Visited a builder of loading cells for small sheet-metal shops. They want a six-axis handling arm on its own floor stand, with a suction gripper, as one catalogue item: 300 a year. It takes panels off a table on one side and stands them in a rack on the other.

- **Load and reach:** 12 kg at the tool flange (118 N), gripper included, centred up to 80 mm in front of it. 1,440 mm from the swivel axis to the wrist centre, with full load over all of it, two shifts a day.
- **Motion:** swivel at least 150° each way. The three main axes reach 180°/s, the wrist axes 360°/s. Repeatability ±0.1 mm.
- **Panels:** flat and smooth, from 400 × 250 mm, up to 0.6 kg, lying or upright. An emergency stop mustn't shake one off; they want a margin of 1.5.
- **Power cut:** neither arm nor panel may drop, and the arm must still know its position afterwards.
- **Place:** tables are 900 mm high, with their middle 1 m from the swivel axis. The stand takes M16 floor anchors and at most 650 × 650 mm of floor. Some cells go on mezzanines, so the whole must stay under 300 kg.
- **Fits:** their other grippers have the ISO 9409-1-40-4-M6 pattern. Their cabinet has the six servo amplifiers and the stop circuit, and gives three-phase 200 V, 1.5 kW, and 24 V. Shop air is 5 bar.
- **Surroundings:** indoors, oil mist and grinding dust. Panels have torn off loose lines before, so nothing may hang outside between forearm and tool.
- **Cost:** they can sell it if it leaves our works for about 14,000 dollars, without the cabinet.

Processes and suppliers are up to us.

# The design

**What the load does to each joint**

The shoulder decides the drives. Stretched out, the 118 N hangs 1.46 m from its axis: 172 N m. With the arm's own parts I estimate 530 N m, just to hold still. Reaching 200°/s in 0.3 s adds 56 kg m² × 11.6 rad/s² = 650, so about 1,200 N m at the peak. The elbow holds 118 × 0.85 = 100 N m of payload and about as much again of arm, some 210 in all. The wrist's bend axis holds 118 × 0.18 = 21 N m, and about 1.5 for the wrist itself. The swivel lifts nothing, but has to start and stop everything.

**Raising the shoulder above the tables**

With the tool pointing down at a 900 mm table, the wrist centre is 188 mm above the table. An arm bolted to the floor has its shoulder at 450 mm and would reach 1,270 mm out at that height. On an 825 mm stand it reaches 1,426.

A single square column would be simple to weld. But the swivel reducer's screws and grease port are worked from below, through a 170 mm hole in the top plate, and a column would need a door for that. So the stand is an open frame: four legs and eight rails of 80 × 4 mm tube, with laser-cut gussets, on a 550 × 550 × 20 plate. Its 17 mm top plate is faced after welding, because welding pulls it out of flat.

**Main reducers**

A planetary gearbox with 3 arc minutes of play would let the wrist wander 1.3 mm at 1,440 mm. The three main joints therefore have bought cycloidal reducers, 120:1, whose own angular-contact bearings carry the links.

| Joint | Needs, N m | Reducer, rated / peak | Motor |
|---|---|---|---|
| Swivel | starting and stopping | 412 / 1,029 | 850 W |
| Shoulder | 530 held, 1,200 peak | 600 / 1,500 | 1,300 W |
| Elbow | 210 held | 245 / 612 | 850 W |

Two shifts a day mean comparing the held torque with the rated one, not the peak. That rules out using the swivel's size at the shoulder, which would save a part number. The shoulder motor gives 8.3 × 120 × 0.8 = 800 N m continuously. At 4,500 rpm the ratio allows 225°/s. Sixteen M6 screws fix the shoulder reducer's case to the arm; with bare heads, at 10 kN each, they would hold 16 × 10 × 0.15 × 85.5 = 2,050 N m by friction. Against the 1,920 that I estimate for an emergency stop on the brake, that is a margin of 1.07, and the trade asks for 1.2. So hardened washers, 12 mm wide, spread the load on the aluminium, and the screws are tightened to 13 kN each, for 2,670 N m and a margin of 1.39. The same sum is still to be done for the elbow reducer, whose M8 heads bear on aluminium without washers.

**A wrist with a hole through it**

Nothing may hang outside the forearm, so the lines go through the middle. Putting the last two motors in the wrist is the short way, but each is 60 mm square and 98 long, and would sit where the hose has to pass. They lie in the forearm instead. Belts run down its two cheeks to hollow strain-wave units, the last one through a spiral bevel pair. That leaves a lined 16 mm bore for the 4 mm vacuum hose.

The roll axis is rated 33 N m, bend 25 and twist 21. With 50:1 units and the belts, the motors run at about 5,100 rpm for 410, 410 and 610°/s, out of 6,000. Bending the wrist also turns the twist train, which the controller must correct.

**Castings for 300 a year**

A billet for the lower arm would measure about 144 × 186 × 785 mm and weigh 57 kg, most of it chips. Die-casting tools would cost too much at this number. Sand casting with cores gives hollow links for the price of patterns, and the cost aim settles it. It asks for draft, 2 mm of stock on machined faces, and openings that carry the cores.

Base and swivel plate are cast iron, and the turret is ductile iron: they don't swing out, and weight there is cheap stiffness. Lower arm, elbow housing, forearm and wrist are A356 aluminium, because the shoulder lifts them all. The lower arm is a box with 13 mm walls.

**Stopping an overrun**

Over 340° of swivel, one dog meets one stop from both sides. A rigid stop would pass the whole blow to the arm. This one is a 25 mm steel pin in a polyurethane sleeve, which bends in its well and is then renewed. I estimate 735 J, 35 kN at the dog and 120 MPa in the lower arm, which yields at 165 if the casting is heat-treated to T6; the model's material doesn't name that temper yet, and the order must. Shoulder and elbow run against polyurethane pads and buffers.

**Keeping hold of the panel**

Every panel covers all six 25 mm cups, so they need no valves of their own. At the switch's −75 kPa they pull 6 × 17 × 75 / 60 = 127 N. A brake stop at 30 m/s² sideways and 38 downward, plus gravity, is worst for an upright panel: at a friction of 0.5 it asks 30 + (38 + 9.8) / 0.5 = 126 N per kg. With the margin of 1.5 that holds 0.67 kg. That is for dry sheet: under an oil film friction can fall to 0.1, which asks 30 + 47.8 / 0.1 = 508 N per kg and leaves 0.6 kg a margin of 0.4. The tool needs larger cups made for oily sheet, sized by a friction test.

The ejector's suction valve is open without current, and a non-return valve keeps the vacuum if the air fails. Every motor has a spring-applied brake; the shoulder's holds 19.6 × 120 = 2,350 N m. The plate is 10 mm aluminium, since the tool's 3 kg come out of the payload.

**Leads, battery and oil**

The harness rolls in a U round the base's column, which gives the swivel its range without slip rings. It crosses shoulder and elbow in sleeved bows and climbs inside the lower arm. The wrist's own harness plugs in at the elbow and twists inside the roll unit, where an acetal tube keeps it off the fast shaft. The valves' lead rests on the rim of the valve box's opening, where bare sheet could chafe it, so a rubber edge strip is glued in.

A lithium battery keeps the encoders' counts. It is changed through an opening in the connector panel, with the encoders' 5 V supply left on, so that no count is lost. O-rings seal the three main reducers and their motors; covers sit on gaskets or sealant.

**Building and servicing it**

The arm is built upward: stand, base with its reducer, turret, swivel motor, shoulder drive, lower arm, elbow, forearm. The wrist is built on the bench with the twist unit in it; the bend unit and the bevel shaft's cartridge then go in from the sides. Tool and valve box follow, then the main harness, with its clips already on it, and the covers last. The wrist's harness goes into the forearm earlier, before the wrist is fitted. Belts are tightened by sliding motor plates, the roll belt also by shims. At zero, a gauge pin enters a reamed hole in both links of each axis.

**Check against the brief**

| Target | Verdict |
|---|---|
| 12 kg, centred 80 mm out, two shifts | Not shown yet: by estimate the shoulder holds 88 % of rated, elbow 86 %, bend 91 %, which is too close until the parts are weighed. The reducers' life on the buyer's cycle must be worked out; life to be tested |
| 1,440 mm | Met, rounded: 155 + 614 + 670.5 = 1,439.5 |
| Swivel ±150° | Met: ±170° |
| 180 and 360°/s | Met: 200 and 410 at the slowest axes |
| ±0.1 mm | To be tested |
| 0.6 kg panel, margin 1.5 | Met by calculation for dry panels: 1.7; missed for oily ones: 0.4; to be tested |
| Power cut | Brakes, valves and battery provide for it with dry panels; missed for oily ones, which the brake stop can throw off with the present cups; how long the vacuum lasts is to be tested |
| 900 mm tables, 1 m out | Met: 1,426 mm at that height |
| 650 mm square, M16 anchors | Met: 550, eight 19 mm holes |
| Under 300 kg | Met: 247 kg by estimate |
| Tool flange pattern | Met: four M6 and a 6 mm dowel on a 40 mm circle, spigot 50 |
| 200 V, 1.5 kW, 24 V, 5 bar | Voltages and air: designed for. 1.5 kW: exceeded in bursts, as lifting the outstretched arm at 180°/s takes 530 × 3.14 = 1,660 W at the shoulder alone. The buyer must tell us what peak the supply bears, or the controller must cap the power, which would keep that lift below 180°/s; average power to be tested on their cycle |
| Oil and dust | To be tested |
| No lines outside, forearm to tool | Missed: with the wrist straight, the vacuum hose bows out about 11 mm below the fork's cheeks; how far it does so at full bend is to be tested. The hose has about 210 mm from fork to wrist for a straight way of 130, and must be shortened until its bow stays between the cheeks at every bend |
| 14,000 dollars | Not costed: quotes for castings, reducers and motors have to be added up before release; sand castings, laser-cut plate, and standard motors and reducers serve it |

Weak spots I accept or still have to settle:

- The shoulder reducer's ratings need the supplier's confirmation, also for the 1,920 N m of a brake stop, which is above its 1,500 peak. If it can't bear that, it must be a larger one.
- Rated torque and top speed don't come together. The motors' mean load on the real cycle is therefore to be calculated.
- With the suction tool on, bend is limited to −105° to +90° and twist to ±180°.
- One uncovered cup leaves −35 kPa at most: the switch then reports no grip, and an emergency stop can shake the panel off. Our instructions must therefore lay down that the controller lifts only on the switch's signal, and slows the arm to a stop if it is lost.
- The forearm keeps only 1.3 mm under its dowel hole.
- Two dowels from the tool plate into each spacer ask for close hole positions.
- Some laser-cut edges stay raw, but only where hands can't reach; all others are deburred.

The model that follows doesn't have the larger cups or the shorter hose yet. Both hold up its release.

design.py (build123d, millimetres) builds the pieces and their assembly, and ends with product, the parts list, where each made piece names the folder of its shop programs. Its other words: bodies: what moves as one, the first standing still; joins: how the copies of a body hold; joints: a tree, each at 0 in the pose drawn; stops: copies that meet at the end of a range; couples: gears, screws, belts and cables; order: each copy with the way it comes from, and how far; show: about six seconds of the product at work; stands: false if it is held, hung or bolted down; mounted: what a wall, door or bench holds; yearly: how many are made in a year; spec: the ratings, loads, sizes and flows of such a product; drives: what moves each axis; tools: tool points with their payload; harnesses: wires and cables with their ends, holds and runs, cut to length. Part 1 of 5:

FILE: design.py
"""Six-axis handling arm with a hollow wrist (12 kg, 1440 mm reach) on a welded pedestal, with a suction plate."""
import math
from collections import defaultdict, namedtuple
from functools import cache

from build123d import *


X, Y, Z = Vector(1, 0, 0), Vector(0, 1, 0), Vector(0, 0, 1)
DRAFT, STOCK, LEAD = 1.1, 2, 0.5  # degrees on cast walls; stock on machined faces; lead-in chamfers
PITCH = {3: 0.5, 4: 0.7, 5: 0.8, 6: 1, 8: 1.25, 10: 1.5, 16: 2}
CLEAR = {3: 3.4, 4: 4.5, 5: 5.5, 6: 6.6, 8: 9, 10: 11, 16: 18}
NUT_SHANK = 4.2  # hole for a self-clinching nut or standoff M3
PLUG_M, PLUG_PITCH, PLUG_L, PLUG_TAPER, PLUG_WEDGE = 8, 1, 8, 16, 0.08  # taper plugs DIN 906 wedge tight in the reducers' grease ports

# Like holes in a face that looks along `out`. kind: drill, tap, ream, seat (H7, with a lead-in) or recess.
# head: diameter and depth of a counterbore; above: how far the casting is cleared over the face; fine: a thread's pitch, if it isn't coarse.
Holes = namedtuple("Holes", "points out d depth kind through head above fine", defaults=("drill", False, None, 0, 0))


def polar(radius, degrees):
    return radius * math.cos(math.radians(degrees)), radius * math.sin(math.radians(degrees))


def facing(out, origin=(0, 0, 0)):
    across = Y if abs(out.X) > 0.9 else X
    return Plane(origin, across - out * across.dot(out), out)


def ring(centre, out, circle, count, start=0):
    return [facing(out, centre).from_local_coords(polar(circle / 2, start + 360 * k / count)) for k in range(count)]


def tapped(points, out, size, depth, through=False):
    return Holes(points, out, size, depth, "tap", through)


def grease_port(points, out, depth, through=False):
    return tapped(points, out, PLUG_M, depth, through)._replace(fine=PLUG_PITCH)


def thread_pitch(holes):
    return (holes.fine or PITCH.get(holes.d, 1)) if holes.kind == "tap" else 0


def bolted(points, out, size, depth, head=None):
    return Holes(points, out, CLEAR[size], depth, "drill", True, head)


def seat(centre, out, d, depth, through=False, above=0):
    return Holes([Vector(centre)], out, d, depth, "seat", through, None, above)


def recess(centre, out, d, depth, through=False, above=0):
    return Holes([Vector(centre)], out, d, depth, "recess", through, None, above)


def reamed(points, out, d, depth, through=False):
    return Holes(points, out, d, depth, "ream", through)


def swung(plane, degrees, back=0, shift=(0, 0, 0)):
    """The face that another one meets once it has turned about x, set `back` by a pad's thickness."""
    origin, out = (v.rotate(Axis.X, degrees) for v in (plane.origin, plane.z_dir))
    return Plane(origin + out * back + shift, X, -out)


def face_ends(plane, length):
    """The ends, in y and z, of a stop face that lies along x."""
    return [tuple(plane.from_local_coords((0, s * length / 2)))[1:] for s in (-1, 1)]


def corners(a, b):
    return [(a, b), (-a, b), (-a, -b), (a, -b)]


def belt_centres(length, large, small):
    """The distance between two pulleys of so many teeth under a belt of that length."""
    b = length - BELT_PITCH * (large + small) / 2
    return (b + math.sqrt(b * b - 2 * (BELT_PITCH * (large - small) / math.pi) ** 2)) / 4


def clip_seat(cable, along, up, bundle):
    """The plane on which a P-clip is screwed down, for a bundle that passes through the point `cable`."""
    across = up.cross(Vector(along).normalized())
    return Plane(Vector(cable) - across * (bundle / 2 + CLIP_REACH) - up * (bundle / 2 + CLIP_BAND), across, up)


# ---- Axes
FOOT_Z, SHOULDER_H, LOWER_ARM, ELBOW_RISE = 825, 450, 614, 200
SHOULDER_Y, FOREARM, WRIST = 155, 640, 100  # along the forearm
FOOT = Pos(0, 0, FOOT_Z)
SHOULDER = FOOT * Pos(0, SHOULDER_Y, SHOULDER_H)
ELBOW = SHOULDER * Pos(0, 0, LOWER_ARM)
WRIST_CENTRE = ELBOW * Pos(0, FOREARM, ELBOW_RISE)
SWIVEL_RANGE, SHOULDER_RANGE, ELBOW_RANGE = [-170, 170], [-90, 155], [-85, 150]
SWIVEL_STOP, SHOULDER_STOPS, ELBOW_STOPS = 171, (-93, 158), (-88, 153)
ZERO_PIN, WRIST_PIN = 6, 4  # at each axis's zero a gauge pin enters a reamed hole in both links

# ---- Stops of polyurethane on steel, which are renewed after a crash
PAD, PAD_PLATE, PAD_SCREWS, SHOULDER_PAD_T = (20, 40), 2, [(0, -8), (0, 8)], 15
BUFFER_D, BUFFER_H, BUFFER_STUD = 20, 12, (8, 12)


def pad_threads(plane, depth):
    return tapped([plane.from_local_coords(p) for p in PAD_SCREWS], plane.z_dir, 4, depth)


# ---- Pedestal: square in plan, with walls of 4
FLOOR_W, FLOOR_T, FLOOR_CORNER = 550, 20, 20
TOP_W, TOP_T, TOP_CORNER = 380, 17, 10
TOP_STOCK = 20  # the robot's seat is faced after welding, flat within 0.1, and left bare
TOP_HAND_HOLE = 170  # the swivel reducer's screws and grease inlet are reached through it
DRAIN_PCD, DRAIN_NOTCH = 230, 16  # notches in the hand hole lie under the base's drains and the screw of its harness clip
TUBE, TUBE_WALL, TUBE_R, LEG_AT = 80, 4, 10, 150
LEG_L, RAIL_L = FOOT_Z - TOP_T - FLOOR_T, 2 * LEG_AT - TUBE
RAIL_LEVELS = (420, FOOT_Z - TOP_T - TUBE / 2)
GUSSET, GUSSET_T = [(5, 0), (80, 0), (80, 25), (25, 150), (0, 150), (0, 5)], 10
ANCHOR_D, ANCHOR_AT = 19, FLOOR_W / 2 - 40  # for M16 floor anchors
ANCHORS = [(i * ANCHOR_AT, j * ANCHOR_AT) for i in (-1, 0, 1) for j in (-1, 0, 1) if i or j]
FOOT_BOLTS, FOOT_DOWELS = corners(130, 130), [(138, 98), (-138, -98)]
TOP_PLATE = dict(bolts=tapped([(*p, TOP_T) for p in FOOT_BOLTS], Z, 16, TOP_T, True),
                 dowels=Holes([(*p, TOP_T) for p in FOOT_DOWELS], Z, 12, TOP_T, "ream", True))
TUBE_VENT = Holes([(0, -TUBE / 2, 0)], -Y, 5, TUBE_WALL, through=True)  # lets the air out in welding

# ---- Servo motors
SERVO_W, SERVO_SPIGOT, SERVO_PCD, SERVO_FLANGE, SERVO_SHAFT, SERVO_SHAFT_L = 130, 110, 145, 12, 19, 40
SERVO_SHORT, SERVO_LONG, BRAKE_L, ENCODER_L = 123, 142, 24, 21
SMALL_W, SMALL_SPIGOT, SMALL_PCD, SMALL_FLANGE, SMALL_SHAFT, SMALL_SHAFT_L = 60, 50, 70, 6, 11, 30
SMALL_STATOR, SMALL_BRAKE, SMALL_L = 52, 78, 98  # where each section ends
ROLL_STACK = 16  # the roll axis's 400 W motor is so much longer than the wrist's of 200 W
SERVO_EARS = bolted(ring((0, 0, -SERVO_FLANGE), Z, SERVO_PCD, 4, 45), -Z, 8, SERVO_FLANGE)
SMALL_EARS = bolted(ring((0, 0, -SMALL_FLANGE), Z, SMALL_PCD, 4, 45), -Z, 5, SMALL_FLANGE)

# ---- Two-stage cycloidal reducers
Cycloid = namedtuple("Cycloid", "flange body flange_from flange_to case_pcd case_m bore carrier carrier_pcd carrier_m pins pin throw module eccentric o_ring "
                                "case_screws disc way", defaults=(12, 10.5, 22))  # disc: its width; way: the bore that the pinion passes
RV60 = Cycloid(183, 160, 50, 61, 171, 6, 152, 134, 90, 10, 142, 6, 1.3, 1.25, 27, 116, 16, 14.5, 27)
RV42 = Cycloid(159, 136, 27, 50, 147, 6, 126, 112, 84, 10, 118, 5, 1.1, 1, 22, 100)
RV25 = Cycloid(133, 111, 28, 40, 122, 5, 102, 90, 68, 8, 94, 4, 0.9, 0.8, 18, 80)
RV_PINS, SUN_TEETH, PLANET_TEETH = 40, 17, 51
RV_FRONT, RV_REAR, RV_GEARS, RV_GAP, RV_BEARING_W = 20, 10, 10, 0.5, 9  # lengths before the discs, of the carrier's rear flange, and of the first stage
MOTOR_WALL, SPIGOT_DEPTH, PILOT_DEPTH = 26, 6, 3  # from a motor's face to its reducer's carrier
PINION_FROM, PINION_RELIEF = -14, 15.5
SHAFT_END = SERVO_SHAFT_L - MOTOR_WALL
KEY_W, KEY_END, KEYWAY_DEPTH, KEYWAY_RELIEF = 6, 10, 2.8, (25.5, 3)  # DIN 6885; the slotting tool runs out in a groove


def rv_stack(rv):
    """Where the first disc, the second disc and the carrier's rear flange begin."""
    return [RV_FRONT + k * (rv.disc + RV_GAP) for k in range(3)]


def rv_bearings(rv):
    return RV_FRONT - 2 * RV_GAP - RV_BEARING_W, rv_stack(rv)[2] + RV_GAP


def rv_length(rv):
    return rv_stack(rv)[2] + RV_REAR + RV_GEARS


def pinion_teeth(rv):
    """Where they begin and end."""
    return rv_length(rv) - RV_GEARS, rv_length(rv) + 1


def case_ring(rv, centre, out):
    return ring(centre, out, rv.case_pcd, rv.case_screws, 0 if rv is RV60 else 15)


def motor_wall(rv, face, out):
    """What is machined in the wall between a motor, on the side `out`, and its reducer's carrier."""
    face = Vector(face)
    floor, back = face - out * SPIGOT_DEPTH, face - out * (MOTOR_WALL + PILOT_DEPTH)
    return dict(spigot=seat(face, out, SERVO_SPIGOT, SPIGOT_DEPTH),
                shaft=recess(floor, out, 36, MOTOR_WALL - SPIGOT_DEPTH, True),
                carrier=bolted(ring(floor, out, rv.carrier_pcd, 8, 22.5), out, rv.carrier_m, MOTOR_WALL - SPIGOT_DEPTH, (1.5 * rv.carrier_m + 2.5, rv.carrier_m + 0.5)),
                motor=tapped(ring(face, out, SERVO_PCD, 4, 45), out, 8, 15.5),
                pilot=seat(back, -out, rv.carrier, PILOT_DEPTH))


def case_seat(rv, face, out, wall):
    """The seat of a reducer's case, the grease room behind it, and the grease inlet."""
    depth = rv_length(rv) - rv.flange_to
    return dict(case=seat(face, out, rv.body, depth + 1), room=recess(face, out, rv.bore, depth + 8),
                grease=grease_port(ring(Vector(face) - out * wall, out, 60, 1, 90), -out, wall - depth - 8, True))


def grease_outlet(mouth, out, length, fine=PLUG_PITCH, bore=6.8):
    """A plugged passage from the pinion's room in the motor's wall: fresh grease crosses the whole reducer to reach it."""
    plug = tapped([Vector(mouth)], out, PLUG_M, 10)._replace(above=2, fine=fine)
    return dict(passage=Holes(plug.points, out, bore, length, through=True), outlet=plug)


# ---- Hollow strain wave units; z = 0 is the flange's face on the input side
Wave = namedtuple("Wave", "flange flange_t pcd m body depth face pilot output threads collar collar_t bore shaft stub stub_end stub_pcd stub_m")
SW32 = Wave(147, 11, 132, 5, 115, 32.5, 25, 3, 97, ((72, 12, 5),), 52, 2, 36, 44, 54, 39.5, 45, 4)
SW20 = Wave(92, 8, 83, 3, 74, 8, 36.5, 2, 68, ((36, 8, 4), (59, 8, 3)), 30, 4, 21, 26, 34, 14, 27.5, 3)
# The dowel that clocks an output is pressed into the driven piece on the bench, and slides into the unit, whose bearing takes no press force
UNIT_DOWEL_L, UNIT_DOWEL_IN = 10, 6
UNIT_DOWEL_TIGHT, UNIT_DOWEL_FREE = WRIST_PIN - 0.01, WRIST_PIN + 0.07  # for a pin ISO 2338 m6; the output's hole is ordered as C7


def unit_dowel_at(unit):
    return -unit.threads[-1][0] / 2


# ---- Belts with round teeth of 5 mm pitch, and the wrist's bevel pair
BELT_PITCH, BELT_W, BELT_LAND, BELT_PLANE, ROLL_BELT_PLANE = 5, 9, 0.57, 23, 13.5
GROOVE_W, GROOVE_DEPTH = 3.4, 2.2
ROLL_BELT, BEND_BELT, TWIST_BELT = (385, 42, 28), (600, 30, 20), (450, 30, 20)  # length, teeth of both pulleys
BEVEL_MODULE, BEVEL_WHEEL, BEVEL_PINION, BEVEL_FACE, BEVEL_SPIRAL, BEVEL_SHIM = 2, 36, 24, 8, 35, 0.5
PLATE_T = 5

# ---- Harness clips
CLIP_REACH, CLIP_BAND, CLIP_W = 8, 1.5, 12
BASE_BUNDLE, ARM_BUNDLE, HOSE_D, LOOP_R, LOOP_AT = 16, 14, 4, 121, -135
POST_L, POST_AF, STANDOFF_L = 60, 10, 20

# ---- Base
FOOT_W, FOOT_T, DRUM_D, DRUM_H, NECK_D, BASE_H, BASE_ROOM, BASE_FLOOR, FOOT_BLEND = 300, 20, 298, 143, 290, 163, 274, 10, 10
COLUMN_D, COLUMN_ROOM, COLUMN_CEILING, COLLAR_H, MARK_H = 192, 178, 77, 152, 172  # the collar keeps the harness off the reducer
PANEL_W, PANEL_FROM, PANEL_TO = 286, 6, 141
PANEL_T, SHEET_T = 3, 2  # the tapped panel, and the plain covers
PANEL_Y, BOX_FRONT, THROAT_W = -262, -152, 200  # depth of the connector box
SWIVEL_FACE = 185
COLUMN_H = SWIVEL_FACE - MOTOR_WALL - RV42.flange_to
PANEL_SCREWS = [(x, z) for x in (-135, -20, 135) for z in (12, 134)]
TRAY, TRAY_AT, TRAY_SCREWS, EARTH_AT = (112, 82), (74, -205), [(26, -218), (108, -210)], (26, -238)
TRAY_T = 6
TRAY_TOP = BASE_FLOOR + TRAY_T
LOOP_ALONG = Vector(*polar(1, LOOP_AT - 90))
BASE_CLIP = clip_seat((*polar(LOOP_R, LOOP_AT), BASE_FLOOR + BASE_BUNDLE / 2 + CLIP_BAND), LOOP_ALONG, Z, BASE_BUNDLE)
# The swivel's stop is a soft steel pin in a polyurethane sleeve. An overrun at full speed, reach and load (735 J with the rotor) bends it
# over in its well, by about 35 degrees at 1200 N m, and it is then renewed. The dog meets 35 kN at most: 120 MPa in the lower arm, which
# yields at 165, and 8 kN on a shoulder screw, whose proof load is 19.5. The well, and the boss under the box's roof
STOP_AT, STOP_TOP, STOP_PIN_D, STOP_PIN_PLAY, STOP_SLEEVE_D, STOP_SLEEVE_L = 183, 166, 25, 0.05, 40, 23  # it lifts out past the turret's rear
WELL_FLOOR, WELL_W, WELL_FOOT, WELL_MOUTH, STOP_SOCKET = 104, 42, 44, 112, 44
WELL_SEAL_T, WELL_SEAL_GRIP = 1, 0.8  # its hole is stretched over the pin
STOP_BOSS_W, STOP_ROOF_W = 65, 80
STOP_BOSS, STOP_ROOF = [(30, 54), (64, 124)], [(60, 122), (PANEL_W / 2, PANEL_TO - 7)]  # half width and height, below and above
STOP_FOOT = WELL_FLOOR - STOP_SOCKET
SWIVEL_ZERO = (-112, -199)
REDUCER_SCREWS = bolted(ring((0, 0, COLUMN_CEILING), Z, RV42.case_pcd, 12, 15), -Z, RV42.case_m, COLUMN_H - COLUMN_CEILING, (13, STOCK))
BASE = dict(neck=recess((0, 0, BASE_H), Z, NECK_D + 19, 0, above=MARK_H - BASE_H),
            column=recess((0, 0, COLUMN_H), Z, RV42.flange + 7, 0, above=STOCK),
            **case_seat(RV42, (0, 0, COLUMN_H), Z, COLUMN_H - COLUMN_CEILING),
            screws=REDUCER_SCREWS,
            bolts=bolted([(*p, FOOT_T) for p in FOOT_BOLTS], Z, 16, FOOT_T, (32, 1)),
            dowels=Holes([(*p, 0) for p in FOOT_DOWELS], -Z, 12, FOOT_T, "ream", True),
            panel=tapped([(x, PANEL_Y, z) for x, z in PANEL_SCREWS], -Y, 4, 8),
            stop=seat((0, -STOP_AT, WELL_FLOOR), Z, STOP_PIN_D, STOP_SOCKET),
            stop_screw=tapped([(0, -STOP_AT - STOP_BOSS_W / 2, STOP_FOOT + STOP_SOCKET / 2)], -Y, 8, (STOP_BOSS_W - STOP_PIN_D) / 2 + LEAD, True),
            zero=reamed([(*SWIVEL_ZERO, MARK_H)], Z, ZERO_PIN, 10),
            clip=bolted([BASE_CLIP.origin - Z * BASE_FLOOR], -Z, 5, BASE_FLOOR),
            drains=Holes([*ring((0, 0, 0), Z, DRAIN_PCD, 4), (-60, -225, 0)], -Z, CLEAR[6], BASE_FLOOR, through=True),
            tray=bolted([(*p, 0) for p in TRAY_SCREWS], -Z, 5, BASE_FLOOR, (10, 5.2)))

# ---- Connector panel, in x and height over the foot
SIGNAL_SOCKET, POWER_SOCKET = (-113, 69, 37, 58), (-53, 69, 34, 82)  # centre, width, height
AIR_PORT, USER_PORT, SPARE_PORT, VENT_PORT = (-4, 104), (5, 55), (118, 82), (119, 118)
GROMMET_AT, GROMMET_HOLE = (68, 43), (54, 38)
BATTERY_DOOR_AT, BATTERY_DOOR = (83, 43), (92, 47)  # the opening behind the gland plate, through which the battery is changed
HATCH_AT, HATCH = (55, 99), (61, 41)
HATCH_SCREWS = [(HATCH_AT[0] + s * 25, HATCH_AT[1]) for s in (-1, 1)]
GLAND_PLATE = [(29, 13), (124, 13), (139, 28), (139, 102), (98, 102), (98, 78), (92, 72), (29, 72)]
GLAND_SCREWS = [(34, 22), (34, 66), (131, 96), (132, 30)]
BOARD, BOARD_T, BOARD_AT, BOARD_GAP = (90, 44), 1.6, (80, -188), 12
BOARD_HOLES = corners(BOARD[0] / 2 - 4, BOARD[1] / 2 - 4)
BOARD_POSTS = [(BOARD_AT[0] + x, BOARD_AT[1] + y) for x, y in BOARD_HOLES]
BATTERY_D, BATTERY_L, BATTERY_RISE, BATTERY_FOOT = 16, 51, 16, 3
BATTERY_CLIP = (84, -234)
BATTERY_AT = Vector(*BATTERY_CLIP, TRAY_TOP + BATTERY_RISE)
TRAY_THREADS = tapped([(*p, TRAY_T) for p in (*TRAY_SCREWS, EARTH_AT, BATTERY_CLIP)], Z, 5, TRAY_T, True)
TRAY_HOLES = Holes([(*p, TRAY_T) for p in BOARD_POSTS], Z, NUT_SHANK, TRAY_T, through=True)

# ---- Swivel plate
SWIVEL_D, SWIVEL_FROM, SWIVEL_WEB, SWIVEL_TO, SWIVEL_PCD = 304, 165, 181, 179, 280
SWIVEL_HUB, SWIVEL_PAD, SWIVEL_CROWN = 162, 172, 252  # the raised middle sheds liquid to a gutter, which two grooves drain outside the base
GUTTER_W, GUTTER_FLOOR = 6, 171
SWIVEL_RIM = SWIVEL_D - 0.2
SWIVEL_CLIP = clip_seat((*polar(LOOP_R, LOOP_AT), SWIVEL_FROM - BASE_BUNDLE / 2 - CLIP_BAND), -LOOP_ALONG, -Z, BASE_BUNDLE)
CABLE_SLOT = (107, 30, -101, -75)  # radius, width, from and to in degrees; the motors' plugs pass it
SLOT_SEAL, SLOT_SEAL_T = (16, -86, -76), 2  # the opening in the rubber sheet over it
SWIVEL = dict(**motor_wall(RV42, (0, 0, SWIVEL_FACE), Z),
              rim=bolted(ring((0, 0, SWIVEL_FROM), Z, SWIVEL_PCD, 12, 15), -Z, 8, SWIVEL_TO - SWIVEL_FROM, (14.5, 8.5)),
              dowel=reamed([(*polar(SWIVEL_PCD / 2, -60), SWIVEL_TO)], Z, 8, SWIVEL_TO - SWIVEL_FROM, True),
              **grease_outlet((SWIVEL_HUB / 2, 0, 160.8), X.rotate(Axis.Y, 9), 65, fine=0),  # shut for good; the grease leaves by the riser
              riser=grease_port([(70, 0, SWIVEL_FACE)], Z, 18),
              clip=bolted([SWIVEL_CLIP.origin + Z * (SWIVEL_WEB - SWIVEL_FROM)], Z, 5, SWIVEL_WEB - SWIVEL_FROM),
              posts=tapped([(*polar(r, a), SWIVEL_WEB) for r, a in ((100, -30), (114, 112))], Z, 6, SWIVEL_WEB - SWIVEL_FROM, True))

# ---- Turret. Rows: height, half width, reach to the rear and to the front. Outlines are in y and z
BOWL = [(185, 165, 149, 165), (218, 174, 158, 181), (240, 174, 166, 187), (450, 174, 166, 238)]
BOWL_WALL, BOWL_FLOOR, BOWL_MOUTH, SKIRT_D, SKIRT_GATE = 8, 197, 256, 340, -168.5
FLOOR_BOSS = [(0, -1), (10, -1), (7, 4), (0, 4)]  # on the bowl's floor, over each blind thread for the swivel plate
BOWL_SIDE = [(-200, 174), (260, 174), (260, 402), (8, 267), (-200, 267)]
EAR_R, EAR_FROM, EAR_TO = 86, -10, 41
EAR_WELL = RV60.body + 2  # the reducer's body turns in it, and shows as a ring between ear and arm
EAR_SIDE = [(110, 300), (260, 300), (260, 449), (110, 449)]
EAR_CHIN = [(72, 449), (72, 398), (120, 366), (150, 449)]
ARM_ROOM = [(60, 272), (112, 238), (280, 238), (280, 470), (60, 470)]
RIB_R, RIB_SIDE = 126, [(0, 236), (130, 236), (130, 382), (0, 281)]
RIB_BLEND, RIB_BLEND_FROM, RIB_BLEND_TO = [(50, 262), (62, 262), (62, 328), (50, 319)], 107, (132, 305)  # the rib runs out on the duct, at this x and z
CHIN_RIB = [(73, 400), (110, 400), (116, 300), (109, 300)]
PILLAR, PILLAR_X, PILLAR_WALL = [(130, 190), (260, 190), (260, 400), (100, 400), (100, 372)], -24, 13  # the closed box under the ear
PILLAR_ROOM, PILLAR_WINDOWS = [(140, 205), (160, 205), (174, 240), (201, 356), (115, 356)], [(152, 222), (162, 305)]
EAR_BLEND = [(0, 350), (-48, 350), (-48, 374), (-36, 382), (-22, 400), (-11, 418), (0, 420)]  # in x and z
MOTOR_SEAT = (SERVO_W + 3, SERVO_W + 3, 21, (SHOULDER_Y, SHOULDER_H))
RIM_BAND, ZERO_TAB = (238, 256), [(-209, 186), (-130, 186), (-130, 204), (-209, 204)]
DOG_FROM, DOG_TO, DOG_FOOT, DOG_CAP = 160, 200, 151, 169
# The lower arm's faces that strike the shoulder's pads, backward and forward
ARM_STRIKES = [Plane((57, *polar(115, 130)), X, (0, *polar(1, 220))), Plane((57, 14, 118), X, Y)]
SHOULDER_PADS = [swung(face, -angle, SHOULDER_PAD_T, (0, SHOULDER_Y, SHOULDER_H)) for face, angle in zip(ARM_STRIKES, SHOULDER_STOPS)]
STOP_RIB_R, STOP_RIB_TO = 95, 67  # the rib that carries the pads clears the reducer's flange
SHOULDER_ZERO, ELBOW_ZERO = 103, 101
DUCT_FROM, DUCT_TO, DUCT_HEEL = 125, 177, 45
DUCT = [(-95, 181), (64, 181), (64, 278), (24, 306), (-48, 306), (-95, 268)]
DUCT_ROOM = [(-82, 197), (51, 197), (51, 272), (20, 294), (-43, 294), (-82, 262)]
DUCT_SCREWS = [(-77, 200), (56, 189), (57, 262), (-12, 299), (-87, 262)]
DUCT_WAY, DUCT_CABLE = Vector(0, *polar(1, 56)), Vector(153, 19, 252)
DUCT_CLIP = clip_seat(DUCT_CABLE, DUCT_WAY, X, ARM_BUNDLE)
POCKET_TO, POCKET = -176, [(-142, 181), (-18, 181), (-18, 269), (-142, 269)]
POCKET_SCREWS = [(-80 + y, 222 + z) for y, z in corners(52, 31)]
GUIDE_AT, GUIDE_R, GUIDE_FROM = (-78, 291), 23, -68
LIFTING_LUG = [(72, 214), (136, 214), (136, 243), (72, 243)]
TURRET = dict(**motor_wall(RV60, (EAR_FROM, SHOULDER_Y, SHOULDER_H), -X),
              **grease_outlet((6, SHOULDER_Y, SHOULDER_H + EAR_R - 1.5), Z, EAR_R - 19, bore=7),
              back_pad=pad_threads(SHOULDER_PADS[0], 8), front_pad=pad_threads(SHOULDER_PADS[1], 8),
              swivel_zero=reamed([(*SWIVEL_ZERO, 187)], -Z, ZERO_PIN, 17, True)._replace(above=1),
              shoulder_zero=reamed([(39, SHOULDER_Y, SHOULDER_H + SHOULDER_ZERO)], X, ZERO_PIN, 15, True),
              dowel=reamed(SWIVEL["dowel"].points, -Z, 8, 10),
              well=recess((EAR_TO, SHOULDER_Y, SHOULDER_H), X, EAR_WELL, EAR_TO - EAR_FROM - MOTOR_WALL - PILOT_DEPTH),
              plate=recess((0, 0, SWIVEL_TO), -Z, SWIVEL_D, 0, above=6),
              rim=tapped(ring((0, 0, SWIVEL_TO), Z, SWIVEL_PCD, 12, 15), -Z, 8, 12),
              eyes=tapped([(s * 163, 120, 218) for s in (-1, 1)], -Z, 10, 24, True)._replace(above=3),
              duct=tapped([(DUCT_TO, *p) for p in DUCT_SCREWS], X, 4, 8),
              pocket=tapped([(POCKET_TO, *p) for p in POCKET_SCREWS], -X, 4, 8),
              driver=Holes([(SWIVEL_CLIP.origin.X, SWIVEL_CLIP.origin.Y, 316)], Z, 8, 60, through=True),  # over the swivel clip's screw
              clip=tapped([DUCT_CLIP.origin], X, 5, 10, True))

# ---- Lower arm, about the shoulder. Rows: z, x from and to, y from and to, corner radius
ARM_ROWS = [(10, 69, 106, -79, 78, 8), (40, 69, 119, -80, 68, 12), (73, 70, 151, -80, 54, 18), (105, 82, 174, -80, 42, 20),
            (138, 106, 184, -80, 33, 20), (171, 117, 187, -80, 28, 20), (215, 119, 187, -80, 25, 20), (270, 119, 187, -79, 24, 20),
            (330, 119, 187, -77, 24, 20), (390, 119, 187, -74, 24, 20), (430, 119, 187, -72, 25, 20), (465, 117, 186, -70, 28, 20),
            (499, 106, 178, -68, 33, 20), (536, 93, 160, -66, 41, 18), (573, 89, 141, -64, 50, 14), (610, 89, 128, -61, 58, 10)]
ARM_WALL, ARM_COVER_X, ARM_GATE = 13, 184, -94.5
ARM_BAND_RISE = 2.5  # a band half as wide as the arm runs along its front and rear
ARM_BAND = [(z, x0 + (x1 - x0) / 4, x1 - (x1 - x0) / 4, y0 - ARM_BAND_RISE, y1 + ARM_BAND_RISE, 0.4 * r) for z, x0, x1, y0, y1, r in ARM_ROWS]
# The shoulder's hub carries on the line of the reducer's flange
HUB_FACE, HUB_R, HUB_HEADS = EAR_FROM + MOTOR_WALL + RV60.flange_to, 93, 101
HUB_WASHER = (6.4, 12, 1.6)  # hardened; under it each screw can take 13 kN on the cast aluminium
SHOULDER_HUB = [(0, HUB_FACE), (HUB_R, HUB_FACE), (HUB_R, HUB_HEADS), (HUB_R - 5, 107), (56, 109), (52, 115), (0, 115)]
ELBOW_HUB = [(0, 86), (67, 86), (66, 112), (62, 122), (53, 128), (42, 131), (0, 131)]
ARM_BLOCKS = [(48, 125, -38, 14, 88, 145), (43, 60, -30, 8, 112, 144), (60, 125, -36, 14, 474, 544), (57, 70, -30, 8, 475, 497),
              (HUB_FACE + 2, 107, -14, 14, -95, -77), (87, 120, -12, 12, 660, 690),  # stop blocks and lugs
              (HUB_FACE + 2, 100, -90, 90, 20, 34), (HUB_FACE + 2, 100, -85, 0, -50, -40), (88, 114, -68, 0, 624, 638),  # pads on the hubs
              (159, 179, -75, 0, 439, 461)]  # pad on the rear
# The elbow housing's dog stands between two buffers on the arm; the rear one stays inside the valve box's sweep
BUFFER_X, BUFFER_R, DOG_TOP = 73, 80, 40
FRONT_BUFFER = Plane((BUFFER_X, 14, -BUFFER_R), X, Y)
DOG_STRIKES = [swung(FRONT_BUFFER, -ELBOW_STOPS[0], BUFFER_H), Plane((BUFFER_X, *polar(BUFFER_R, DOG_TOP)), X, (0, *polar(1, DOG_TOP + 90)))]
ELBOW_BUFFERS = [swung(face, angle, BUFFER_H, Z * LOWER_ARM) for face, angle in zip(DOG_STRIKES, ELBOW_STOPS)]
ARM_PORTS, PORT_R = [(134, -52, 30, 40, 112), (138, -44, 20, 506, 584)], 28  # where the harness goes in and comes out
ARM_MIDDLE, HAND_HOLES, HAND_HOLE = -26, (225, 395), 40
ARM_COVER, ARM_COVER_AT = (58, 280), 310
ARM_COVER_SCREWS = [(y, z) for y in (-18, 18) for z in (-131, 0, 131)]
ARM_CABLES = [Vector(151, ARM_MIDDLE + 6, z) for z in HAND_HOLES]
ARM_CLIPS = [clip_seat(p, -Z, X, ARM_BUNDLE) for p in ARM_CABLES]
ARM_SHOULDER = dict(**case_seat(RV60, (HUB_FACE, 0, 0), -X, SHOULDER_HUB[-1][1] - HUB_FACE),
                    screws=bolted(case_ring(RV60, (HUB_HEADS + 3, 0, 0), X), X, RV60.case_m, HUB_HEADS + 3 - HUB_FACE, (13, 3))._replace(above=60))
ARM_ELBOW = dict(**case_seat(RV25, (86, 0, LOWER_ARM), -X, 45),
                 screws=tapped(ring((86, 0, LOWER_ARM), X, RV25.case_pcd, 12, 15), -X, RV25.case_m, 15))
ARM = dict(cover=tapped([(ARM_COVER_X, ARM_MIDDLE + y, ARM_COVER_AT + z) for y, z in ARM_COVER_SCREWS], X, 4, 12, True),
           clips=tapped([c.origin for c in ARM_CLIPS], X, 5, 11),
           **{f"buffer {k + 1}": tapped([face.origin], face.z_dir, BUFFER_STUD[0], BUFFER_STUD[1] + 1) for k, face in enumerate(ELBOW_BUFFERS)},
           shoulder_zero=reamed([(48, 0, SHOULDER_ZERO)], -X, ZERO_PIN, 10),
           elbow_zero=reamed([(60, 0, LOWER_ARM - ELBOW_ZERO)], -X, ZERO_PIN, 10))

# ---- Elbow housing, about the elbow
ELBOW_FACE, ELBOW_R, MOTOR_ROOM = 20, 78, 69
NECK_ROWS = [(-77, -8, 37, -10, 80, 7), (-62, -20, 43, -10, 98, 18), (-30, -31, 46, 0, 124, 28),
             (20, -39, 48, 20, 162, 36), (50, -40.5, 48, 39, 185, 37), (80, -41, 48, 60, 207, 38), (115, -41, 48, 86, 233.5, 38), (150, -41, 48, 112, 260, 38)]
NECK_ROOM = [(-30, -20, 36, 77, 114, 16), (20, -32, 41, 77, 153, 29), (60, -33, 41, 99, 183, 31), (95, -33, 41, 119, 209, 31),
             (128, -33, 41, 123, 231, 31), (160, -34, 41, 124, 250, 31)]
NECK_PORT, NECK_PORT_X, NECK_PORT_D = (140, 62), -39, 32
BARREL_FROM, BARREL_TO, BARREL_R, BARREL_FLANGE_R, BARREL_WALL = 105, 285, 74, 85, 6
SIDE_BOX_X, SIDE_BOX = 140, [(107, 107), (284.5, 107), (284.5, 278), (150, 278), (107, 233)]
SIDE_ROOM = [(114, 116), (275, 116), (275, 270), (154, 270), (114, 229)]
SIDE_WINDOW = [(114, 126), (263, 126), (263, 244), (140, 244), (114, 218)]
ELBOW_COVER_SCREWS = [(198, 120), (272, 121), (272, 251), (152, 251)]
HOOD_H, HOOD = 48, [(110, 5), (281, -28), (111, 11), (259, -34)]  # rear, front, lower and upper edge, and how far each curves in
ROLL_ANGLE, ROLL_TURN = -21, 90  # the roll motor's sockets face the side box's window
ROLL_MOTOR_X, ROLL_MOTOR_Z = [a + b for a, b in zip((0, ELBOW_RISE), polar(belt_centres(*ROLL_BELT), ROLL_ANGLE))]
ROLL_MOTOR_Y, BRACKET_W, BRACKET_FOOT, BRACKET_SLOTS = 231, 62, 45, [(38, -16), (38, 16)]
SHIM_T, SHIMS, SHIM_W = 1, 3, 14  # each shim under the bracket's foot adds 0.9 to the roll belt's centres; the slots give 1.1 more or less
SPOUT_WAY, SPOUT_X, SPOUT_R, SPOUT_MOUTH = Vector(0, *polar(1, 39)), 172, 25, 168
SPOUT_CABLE = X * (SIDE_BOX_X + STANDOFF_L + ARM_BUNDLE / 2 + CLIP_BAND) + SPOUT_WAY * 210
SPOUT_CLIP = clip_seat(SPOUT_CABLE, SPOUT_WAY, X, ARM_BUNDLE)
BAFFLE_AT, BAFFLE_T, BAFFLE_HOLE, BAFFLE_SQUEEZE = 163, 25, 10, 1.5  # foam that shuts the spout round the harness
SPOUT_LIP, SPOUT_LIP_T = [(115, 118), (144.5, 81), (190, 118)], 8  # carries the side box's machined face on under spout and foam
REAR_PORT, REAR_PORT_D = (107, 143), 32
BARREL_POST_Y, ROLL_ZERO = 165, 80.5
BARREL_WAY_D, BARREL_WAY_DROP = 48, 8  # the opening in the barrel's rear lies wholly under the valve box
NECK_BAND, NECK_BAND_W = [(101, -62), (243, 125), (225, 125), (85, -62)], 12
NECK_BOSSES = [(42, 0, 143), (-27, 10, 149)]  # x, z, and the face's y
REAR_BOSSES = [(119, 249, 12, 109), (88, 255, 9, 118)]  # x, z, radius, and the face's y
REAR_PAD, REAR_PAD_Y = (-58, 36), -81
HOUSING = dict(**motor_wall(RV25, (ELBOW_FACE, 0, 0), -X),
               **grease_outlet((33, 0, ELBOW_R - LEAD), Z, 60),
               elbow_zero=reamed([(48.5, 0, -ELBOW_ZERO)], X, ZERO_PIN, 12, True),
               roll_zero=reamed([(0, BARREL_TO, ELBOW_RISE + ROLL_ZERO)], Y, WRIST_PIN, 25, True),
               fittings=tapped([(30, REAR_PAD_Y, z) for z in (-50, -36, 14, 28)], -Y, 5, 8),
               unit=seat((0, BARREL_TO, ELBOW_RISE), Y, SW32.body, 21, True),
               rear=recess((0, BARREL_FROM, ELBOW_RISE), -Y, 116, 0, above=5),
               unit_screws=tapped(ring((0, BARREL_TO, ELBOW_RISE), Y, SW32.pcd, 12, 15), Y, SW32.m, 11),
               box=tapped([(x, BARREL_FROM, ELBOW_RISE + z) for x, z in (polar(39, a) for a in (0, 180, 270))], -Y, 5, 10, True),
               spare=tapped([(x, BARREL_FROM, ELBOW_RISE + z) for x, z in (polar(39, a) for a in (65, 115))], -Y, 5, 10, True),
               cover=tapped([(SIDE_BOX_X, *p) for p in ELBOW_COVER_SCREWS], X, 4, 10, True),
               bracket=tapped([(SIDE_BOX_X, ROLL_MOTOR_Y + y, ROLL_MOTOR_Z + z) for y, z in BRACKET_SLOTS], X, 5, 10, True),
               standoff=tapped([SPOUT_CLIP.origin - X * STANDOFF_L], X, 5, 10, True),
               port_face=recess((NECK_PORT_X, *NECK_PORT), -X, NECK_PORT_D + 8, 0, above=3),
               post=bolted([(-BARREL_R - 2, BARREL_POST_Y, ELBOW_RISE - 16)], -X, 6, 24))

# ---- Forearm, about the wrist centre. Its side is drawn round four circles (y, z, radius)
FOREARM_SIDE = [(0, 0, 64), (-135, 65, 41), (-256, 73, 33), (-262, -34, 27)]
FOREARM_LEFT, FOREARM_RIGHT, COVER_T, GASKET_T = -90, 78, 4, 1
FORK_LEFT, FORK_RIGHT, FORK_ROOT, CHEEK_WALL = -52, 48, -110, 7
ROLL_FACE = BARREL_TO + SW32.face - FOREARM
FOREARM_NECK = [(ROLL_FACE - SW32.pilot - STOCK, 54, 54, 0), (-318, 55, 55, 0), (-298, 63, 60, 3), (-276, 74, 68, 9)]  # y, half width, half height, rise
FOREARM_BORE, WRIST_BORE, HOSE_DROP, MEMBRANE_T = 86, 16, 13, 4
MOTOR_RISE, TWIST_MOTOR_X, BEND_MOTOR_X = 46, 45, FORK_LEFT - CHEEK_WALL
BEND_MOTOR_Y, TWIST_MOTOR_Y = (-math.sqrt(belt_centres(*b) ** 2 - MOTOR_RISE ** 2) for b in (BEND_BELT, TWIST_BELT))
MOTOR_PLATE, MOTOR_SLOTS, MOTOR_PAD = (64, 90, 10), corners(17, 39), (71, 92, 10)
CHEEK_SCREWS = [(55.5, 0), (-40, 68.5), (-40, -55), (-195, 97.3), (-118, -54.2), (-279.5, -38), (-280.3, 12), (-105, 90.4), (-199, -53.5), (-273.5, 90.5)]
CARTRIDGE_SEAT, CARTRIDGE_PCD, CARTRIDGE_FLANGE = 80, 88, 96
CHEEK_RIGHT = FORK_RIGHT + CHEEK_WALL
FORK = dict(pilot=seat((0, ROLL_FACE - SW32.pilot, 0), -Y, SW32.output, SW32.pilot),
            way=seat((0, ROLL_FACE, 0), -Y, 48, 10 + STOCK, True),
            roll=bolted(ring((0, ROLL_FACE, 0), Y, 72, 12, 15), -Y, 5, 10),
            heads=recess((0, ROLL_FACE + 10, 0), Y, 83, 0, above=STOCK),
            dowel=reamed([(unit_dowel_at(SW32), ROLL_FACE, 0)], -Y, UNIT_DOWEL_TIGHT, UNIT_DOWEL_IN),
            roll_zero=reamed([(0, -288, ROLL_ZERO)], -Y, WRIST_PIN, 7)._replace(above=1),
            bend_zero=reamed([(CHEEK_RIGHT, CARTRIDGE_PCD / 2, 0)], X, WRIST_PIN, CHEEK_WALL, True),
            unit_face=recess((BEND_MOTOR_X, 0, 0), -X, SW20.flange + 2, 0, above=STOCK),
            unit=seat((BEND_MOTOR_X, 0, 0), -X, SW20.body, CHEEK_WALL, True),
            unit_screws=tapped(ring((BEND_MOTOR_X, 0, 0), X, SW20.pcd, 12, 15), -X, SW20.m, CHEEK_WALL, True),
            cartridge_face=recess((CHEEK_RIGHT, 0, 0), X, CARTRIDGE_FLANGE + 1, 0, above=STOCK),
            cartridge=seat((CHEEK_RIGHT, 0, 0), X, CARTRIDGE_SEAT, CHEEK_WALL, True),
            cartridge_screws=tapped(ring((CHEEK_RIGHT, 0, 0), X, CARTRIDGE_PCD, 4, 45), X, 4, CHEEK_WALL, True),
            bend_plate=tapped([(BEND_MOTOR_X, BEND_MOTOR_Y + y, MOTOR_RISE + z) for y, z in MOTOR_SLOTS], -X, 4, CHEEK_WALL, True),
            twist_plate=tapped([(TWIST_MOTOR_X, TWIST_MOTOR_Y + y, MOTOR_RISE + z) for y, z in MOTOR_SLOTS], X, 4, CHEEK_WALL, True),
            left_cover=tapped([(FOREARM_LEFT, *p) for p in CHEEK_SCREWS], -X, 4, 10),
            right_cover=tapped([(FOREARM_RIGHT, *p) for p in CHEEK_SCREWS], X, 4, 10),
            post=bolted([(BEND_MOTOR_X - STOCK, -262, -16)], -X, 6, CHEEK_WALL + STOCK))

# ---- Wrist body, about the wrist centre
FLANGE_T = 13
BEND_FACE = BEND_MOTOR_X - SW20.flange_t + SW20.face
TWIST_SEAT = WRIST - FLANGE_T - SW20.face
WRIST_RIGHT, HOSE_SLOT, GEAR_FLOOR, PINION_FLOOR, CAP_D = 44, (-15, 12, 22), 16.5, 26.5, 44
PINION_ROOM, WRIST_NECK = 53, 64
# The bevels' room is shut by a cap, the sealed cheek bearing, a lip seal on the twist shaft, and a lip seal and an O-ring on the guard tube
GUARD_SEAL, SHAFT_SEAL, CHEEK_BEARING, GUARD_O_RING = (19, 27, 4), (15, 21, 3), (60, 78, 10), (27, 1.5)
TWIST_ZERO = SW20.pcd / 2  # the gauge pin goes in from behind, beside the twist unit, into the tool flange; the tool stays on
GREASE_PORTS = [("outlet", 1), ("inlet", -1)]  # above and below the bevel wheel
WRIST_BODY = dict(pilot=seat((BEND_FACE - SW20.pilot, 0, 0), -X, SW20.output, SW20.pilot),
                  bend=bolted(ring((BEND_FACE, 0, 0), X, 36, 8, 22.5), -X, 4, HOSE_SLOT[0] - STOCK - BEND_FACE),
                  heads=recess((HOSE_SLOT[0] - STOCK, 0, 0), X, CAP_D - 0.2, 0, above=STOCK + 1),
                  dowel=reamed([(BEND_FACE, unit_dowel_at(SW20), 0)], -X, UNIT_DOWEL_TIGHT, UNIT_DOWEL_IN),
                  bearing=seat((WRIST_RIGHT, 0, 0), X, CHEEK_BEARING[1] + 0.02, CHEEK_BEARING[2] + 1),  # the outer ring floats
                  bend_zero=reamed([(WRIST_RIGHT, CARTRIDGE_PCD / 2, 0)], X, WRIST_PIN, 3),
                  twist_zero=reamed([(0, TWIST_SEAT, TWIST_ZERO)], Y, WRIST_PIN, 13, True),
                  **{f"{name} face": recess((25, 0, 44 * s), Z * s, 12, 0, above=2) for name, s in GREASE_PORTS},
                  **{name: tapped([(25, 0, 44 * s)], Z * s, 6, 7, True) for name, s in GREASE_PORTS},
                  wheel=recess((WRIST_RIGHT, 0, 0), X, 75.5, WRIST_RIGHT - GEAR_FLOOR),
                  cap=seat((GEAR_FLOOR, 0, 0), X, CAP_D, GEAR_FLOOR - HOSE_SLOT[1], True),
                  unit=seat((0, TWIST_SEAT, 0), Y, SW20.body, SW20.depth + 0.5),
                  pinion=recess((0, TWIST_SEAT, 0), Y, PINION_ROOM, TWIST_SEAT - PINION_FLOOR),
                  seal=seat((0, PINION_FLOOR, 0), Y, GUARD_SEAL[1], PINION_FLOOR - HOSE_SLOT[2], True),
                  unit_screws=tapped(ring((0, TWIST_SEAT, 0), Y, SW20.pcd, 12, 15), Y, SW20.m, 7))
CARTRIDGE_SCREWS = bolted(ring((0, 0, CHEEK_RIGHT + 4), Z, CARTRIDGE_PCD, 4, 45), Z, 4, 4)

CARTRIDGE_THREADS = tapped(ring((0, 0, CHEEK_RIGHT + 4), Z, CARTRIDGE_PCD, 4, -90)[:3], Z, 5, 4, True)  # two for jacking, and the zero pin's way between them
SHAFT_D, SHAFT_KEYS, SHAFT_KEY_L, SHAFT_TIP, SHAFT_SEAL_AT = 12, (26, 64.5), 8, 70, 46
SHAFT_SPACER, SHAFT_SPACER_AT = (SHAFT_D, SHAFT_SEAL[0], 16), 37  # the seal's lip runs on it
SHAFT_BEARING, FLOATING_AT = (SHAFT_D, 24, 6), SHAFT_SPACER_AT + SHAFT_SPACER[2]  # the bearing at the bevel wheel locates the shaft, the one at the pulley floats
SHAFT_THREAD = tapped([(0, 0, SHAFT_TIP)], Z, 5, 10)

# ---- Tool flange to ISO 9409-1-40-4-M6: spigot 50 h7, recess 25 H7, four M6 and a dowel 6 H7 on a circle of 40
FLANGE_SPIGOT, FLANGE_RECESS, FLANGE_PCD, FLANGE_BORE, FLANGE_R = 50, 25, 40, 19.4, SW20.flange / 2
FLANGE = dict(tool=tapped(ring((0, 0, FLANGE_T), Z, FLANGE_PCD, 4, 45), Z, 6, FLANGE_T, True),
              dowel=Holes([(FLANGE_PCD / 2, 0, FLANGE_T)], Z, 6, FLANGE_T, "ream", True),
              clock=reamed([(unit_dowel_at(SW20), 0, 0)], -Z, UNIT_DOWEL_TIGHT, 7, True),
              zero=reamed([(0, -TWIST_ZERO, -SW20.pilot)], -Z, WRIST_PIN, 7 + SW20.pilot, True),
              screws=bolted(ring((0, 0, 7), Z, 59, 8, 22.5), Z, 3, 7, (6.5, 3.5)))

# ---- Suction tool
ADAPTER, ADAPTER_FROM, ADAPTER_TO = (110, 126), -4, 8
SPACER_T, SPACER_H, SPACER_AT = 12, 45, 57
TOOL_PLATE, TOOL_T, TOOL_R, TOOL_WINDOW = (350, 220), 10, 10, 100
TOOL_BACK = ADAPTER_TO + SPACER_H
TOOL_SCREWS, TOOL_DOWELS = (-45, 0, 45), (-25, 25)
CHANGE_DOWEL = 15  # both to one side, so that the plate goes back on the adapter one way only
BRIDGE, BRIDGE_T, BRIDGE_AT, BRIDGE_SCREWS = (50, 2 * SPACER_AT - SPACER_T), 10, 39, (-14, 14)
COLLAR_D, COLLAR_BORE, COLLAR_L, COLLAR_PCD = 46, 22, 20, 34  # two screws with lock nuts clamp a user's sensor in it; none is fitted
CUPS = [(x, y) for y in (-97, 97) for x in (-150, 0, 150)]
MANIFOLDS, MANIFOLD_SCREWS = [(-63.5, -79), (-63.5, 79)], (-18.5, 18.5)
BRIDGE_CLIP = clip_seat((-9, 0, -(BRIDGE_T + HOSE_D) / 2 - CLIP_BAND), Y, -Z, HOSE_D)
PLATE_CLIPS = [clip_seat((61, s * 84, -HOSE_D / 2 - CLIP_BAND), X * s, -Z, HOSE_D) for s in (-1, 1)]
TEACH_PIN_AT, TEACH_PIN_D, TEACH_PIN_L, TEACH_PIN_IN = -29, 4, 90, 20
ADAPTER_HOLES = dict(seat=seat((0, 0, ADAPTER_FROM), -Z, FLANGE_SPIGOT, -ADAPTER_FROM),
                     way=Holes([(0, 0, 0)], -Z, 22, ADAPTER_TO, through=True),
                     flange=bolted(ring((0, 0, ADAPTER_TO), Z, FLANGE_PCD, 4, 45), Z, 6, ADAPTER_TO),
                     dowel=Holes([(FLANGE_PCD / 2, 0, 0)], -Z, 6, ADAPTER_TO, "ream", True),
                     change=reamed([(CHANGE_DOWEL, s * SPACER_AT, ADAPTER_TO) for s in (-1, 1)], Z, 6, ADAPTER_TO - ADAPTER_FROM, True),
                     spacers=tapped([(x, s * SPACER_AT, ADAPTER_TO) for s in (-1, 1) for x in TOOL_SCREWS], Z, 6, ADAPTER_TO - ADAPTER_FROM, True))
SPACER_HOLES = dict(screws=bolted([(x, 0, SPACER_H) for x in TOOL_SCREWS], Z, 6, SPACER_H),
                    dowels=Holes([(x, 0, SPACER_H) for x in TOOL_DOWELS], Z, 6, 10, "ream"),
                    change=reamed([(CHANGE_DOWEL, 0, 0)], -Z, 6, 10),
                    bridge=bolted([(x, SPACER_T / 2, BRIDGE_AT) for x in BRIDGE_SCREWS], Y, 4, SPACER_T))
BRIDGE_HOLES = dict(way=Holes([(0, 0, BRIDGE_T / 2)], Z, COLLAR_BORE, BRIDGE_T, through=True),
                    collar=bolted(ring((0, 0, BRIDGE_T / 2), Z, COLLAR_PCD, 2, 90), Z, 3, BRIDGE_T),
                    clip=tapped([BRIDGE_CLIP.origin], -Z, 3, 6),
                    top=tapped([(x, BRIDGE[1] / 2, 0) for x in BRIDGE_SCREWS], Y, 4, 10),
                    bottom=tapped([(x, -BRIDGE[1] / 2, 0) for x in BRIDGE_SCREWS], -Y, 4, 10))
COLLAR_HOLES = dict(screws=tapped(ring((0, 0, 0), Z, COLLAR_PCD, 2, 90), -Z, 3, 7),
                    **{f"clamp {a}": tapped([(*polar(COLLAR_D / 2, a), 15)], Vector(*polar(1, a)), 4, (COLLAR_D - COLLAR_BORE) / 2, True) for a in (158, 202)})
TOOL_HOLES = dict(window=recess((0, 0, TOOL_T), Z, TOOL_WINDOW, TOOL_T, True),
                  screws=bolted([(x, s * SPACER_AT, TOOL_T) for s in (-1, 1) for x in TOOL_SCREWS], Z, 6, TOOL_T, (11, 6)),
                  dowels=Holes([(x, s * SPACER_AT, TOOL_T) for s in (-1, 1) for x in TOOL_DOWELS], Z, 6, TOOL_T, "ream", True),
                  cups=tapped([(*p, TOOL_T) for p in CUPS], Z, 5, TOOL_T, True),
                  small=tapped([(x + s, y, TOOL_T) for x, y in MANIFOLDS for s in MANIFOLD_SCREWS] + [c.origin + Z * TOOL_T for c in PLATE_CLIPS] + [(123, 0, TOOL_T)],
                               Z, 3, TOOL_T, True),
                  pin=Holes([(-TOOL_PLATE[0] / 2, TEACH_PIN_AT, TOOL_T / 2)], -X, TEACH_PIN_D, TEACH_PIN_IN, "ream"))

# ---- Valve box
VALVE_BOX, VALVE_BOX_T, VALVE_BOX_AT, LID_FLANGE = (236, 138, 66), 1.5, (-30, 155), 18
BOX_AXIS = (-VALVE_BOX_AT[0], ELBOW_RISE - VALVE_BOX_AT[1])
BOX_WAY, BOX_WAY_D = (BOX_AXIS[0], BOX_AXIS[1] - BARREL_WAY_DROP), 44  # lined with an edge strip
BOX_SCREWS = [(x - VALVE_BOX_AT[0], z - VALVE_BOX_AT[1]) for x, _, z in HOUSING["box"].points]
LID_Z, LID_W = VALVE_BOX[2] + VALVE_BOX_T, VALVE_BOX[0] + 2 * VALVE_BOX_T
LID_SCREWS, LID_SCREW_Z, EJECTOR_Z = (-52, -36, 36), 56, 36
BREATHER, SILENCER, EJECTOR_SCREWS = (6, 32), (45, EJECTOR_Z), [(20, EJECTOR_Z), (-20, EJECTOR_Z)]  # y and z on the side walls
SWITCH_AT, SWITCH_SCREWS = (-96, 38), [(-96, 17), (-96, 59)]  # x and z on the top wall
TERMINAL_AT = (-85, -10)
TERMINAL_SCREWS = [(TERMINAL_AT[0], TERMINAL_AT[1] + s * 13) for s in (-1, 1)]
BOX_WALLS = {  # holes of each wall: place along it, height, diameter, and the thread of its clinch nut
    "left": [(*BREATHER, 25, None), *[(y, LID_SCREW_Z, NUT_SHANK, 3) for y in LID_SCREWS[:2]]],
    "right": [(*SILENCER, 23, None), *[(*p, CLEAR[4], None) for p in EJECTOR_SCREWS], *[(y, LID_SCREW_Z, NUT_SHANK, 3) for y in LID_SCREWS[1:]]],
    "top": [(*SWITCH_AT, 22, None), *[(*p, NUT_SHANK, 3) for p in SWITCH_SCREWS]],
    "bottom": []}


# ================================================================ Features

ADD, CUT, KEEP = Mode.ADD, Mode.SUBTRACT, Mode.INTERSECT


def outline(points, radius=0):
    area = sum(a[0] * b[1] - a[1] * b[0] for a, b in zip(points, [*points[1:], points[0]]))
    with BuildSketch() as sketch:
        Polygon(*(points if area > 0 else points[::-1]), align=None)
        if radius:
            fillet(sketch.vertices(), radius)
    return sketch.sketch


def oblong(w, h, radius=0, at=(0, 0)):
    return outline([(at[0] + a, at[1] + b) for a, b in corners(w / 2, h / 2)], radius)


def discs(d, *places):
    with BuildSketch() as sketch:
        with Locations(*(places or [(0, 0)])):
            Circle(d / 2)
    return sketch.sketch


def hexagon(across_flats):
    return outline([polar(across_flats / math.sqrt(3), 30 + 60 * k) for k in range(6)])


def round_circles(circles, inset=0):
    """The outline of a string drawn anticlockwise round circles (x, y, radius)."""
    pairs = list(zip(circles, [*circles[1:], circles[0]]))
    normals = [math.degrees(math.atan2(b[1] - a[1], b[0] - a[0]) - math.acos((a[2] - b[2]) / math.dist(a[:2], b[:2]))) for a, b in pairs]
    on = lambda c, angle: Vector(c[:2]) + polar(c[2] - inset, angle)
    with BuildSketch() as sketch:
        with BuildLine():
            for k, (a, b) in enumerate(pairs):
                before, after = normals[k - 1], normals[k]
                ThreePointArc(on(a, before), on(a, before + (after - before) % 360 / 2), on(a, after))
                Line(on(a, after), on(b, after))
        make_face()
    return sketch.sketch


def prism(sketch, start, end, plane=Plane.XY, mode=ADD, taper=0):
    extrude(plane.offset(start) * sketch, abs(end - start), plane.z_dir * math.copysign(1, end - start), taper=taper, mode=mode)


def drawn(sketch, start, *ends, plane=Plane.YZ, mode=ADD):
    """A cast prism, which narrows by the draft from `start` to each end."""
    for end in ends:
        face = (plane.offset(start) * sketch).face()
        way = plane.z_dir * math.copysign(1, end - start)
        extrude(face if face.normal_at().dot(way) > 0 else -face, abs(end - start), taper=DRAFT, mode=mode)


def drafted_end(ridge, out, pull):
    """Cuts off an end that lies along the pull, with draft to both sides of the parting."""
    for side in (-1, 1):
        split(bisect_by=Plane(ridge, z_dir=-out - pull * side * math.tan(math.radians(DRAFT))))


def block(x0, x1, y0, y1, z0, z1, radius=0, mode=ADD):
    prism(outline([(x0, y0), (x1, y0), (x1, y1), (x0, y1)], radius), z0, z1, mode=mode)


def turned(profile, plane=Plane.XY, mode=ADD):
    """A profile of (radius, height), revolved about the plane's normal."""
    revolve(Plane(plane.origin, plane.x_dir, -plane.y_dir) * outline(profile), Axis(plane.origin, plane.z_dir), mode=mode)


def rod(d, start, end, plane=Plane.XY, bore=0, mode=ADD):
    turned([(bore / 2, start), (d / 2, start), (d / 2, end), (bore / 2, end)], plane, mode)


def pilot_drill(holes):
    """The drill that opens these holes: its diameter, and the depth of its full diameter."""
    if holes.kind == "tap":
        return round(holes.d - thread_pitch(holes) + 0.01, 1), holes.depth + (0.5 if holes.through else 3 * thread_pitch(holes))
    if holes.kind == "ream":
        return round(holes.d - (0.2 if holes.d > 4 else 0.1), 1), holes.depth + 1.5
    return holes.d, holes.depth + 0.5 * holes.through


def drill(*sets):
    cutters = []
    for holes in sets:
        r, top, depth = holes.d / 2, holes.above, holes.depth + 0.5 * holes.through
        profile = [(0, top), (r, top)]
        if holes.head:
            profile = [(0, top), (holes.head[0] / 2, top), (holes.head[0] / 2, -holes.head[1]), (r, -holes.head[1])]
        if holes.kind in ("seat", "ream"):
            profile = [(0, top), (r + LEAD, top), (r, top - LEAD)]
        profile.append((r, -depth))
        if holes.through or holes.kind in ("seat", "recess"):
            profile.append((0, -depth))
        else:
            d, full = pilot_drill(holes)
            profile += [(d / 2, -depth), (d / 2, -full)] * (holes.kind != "drill") + [(0, -full - 0.3 * d)]
        with BuildPart(mode=Mode.PRIVATE) as cutter:
            turned(profile)
        cutters += [facing(holes.out, p) * cutter.part.solid() for p in holes.points]
    if cutters:
        add(cutters, mode=CUT)
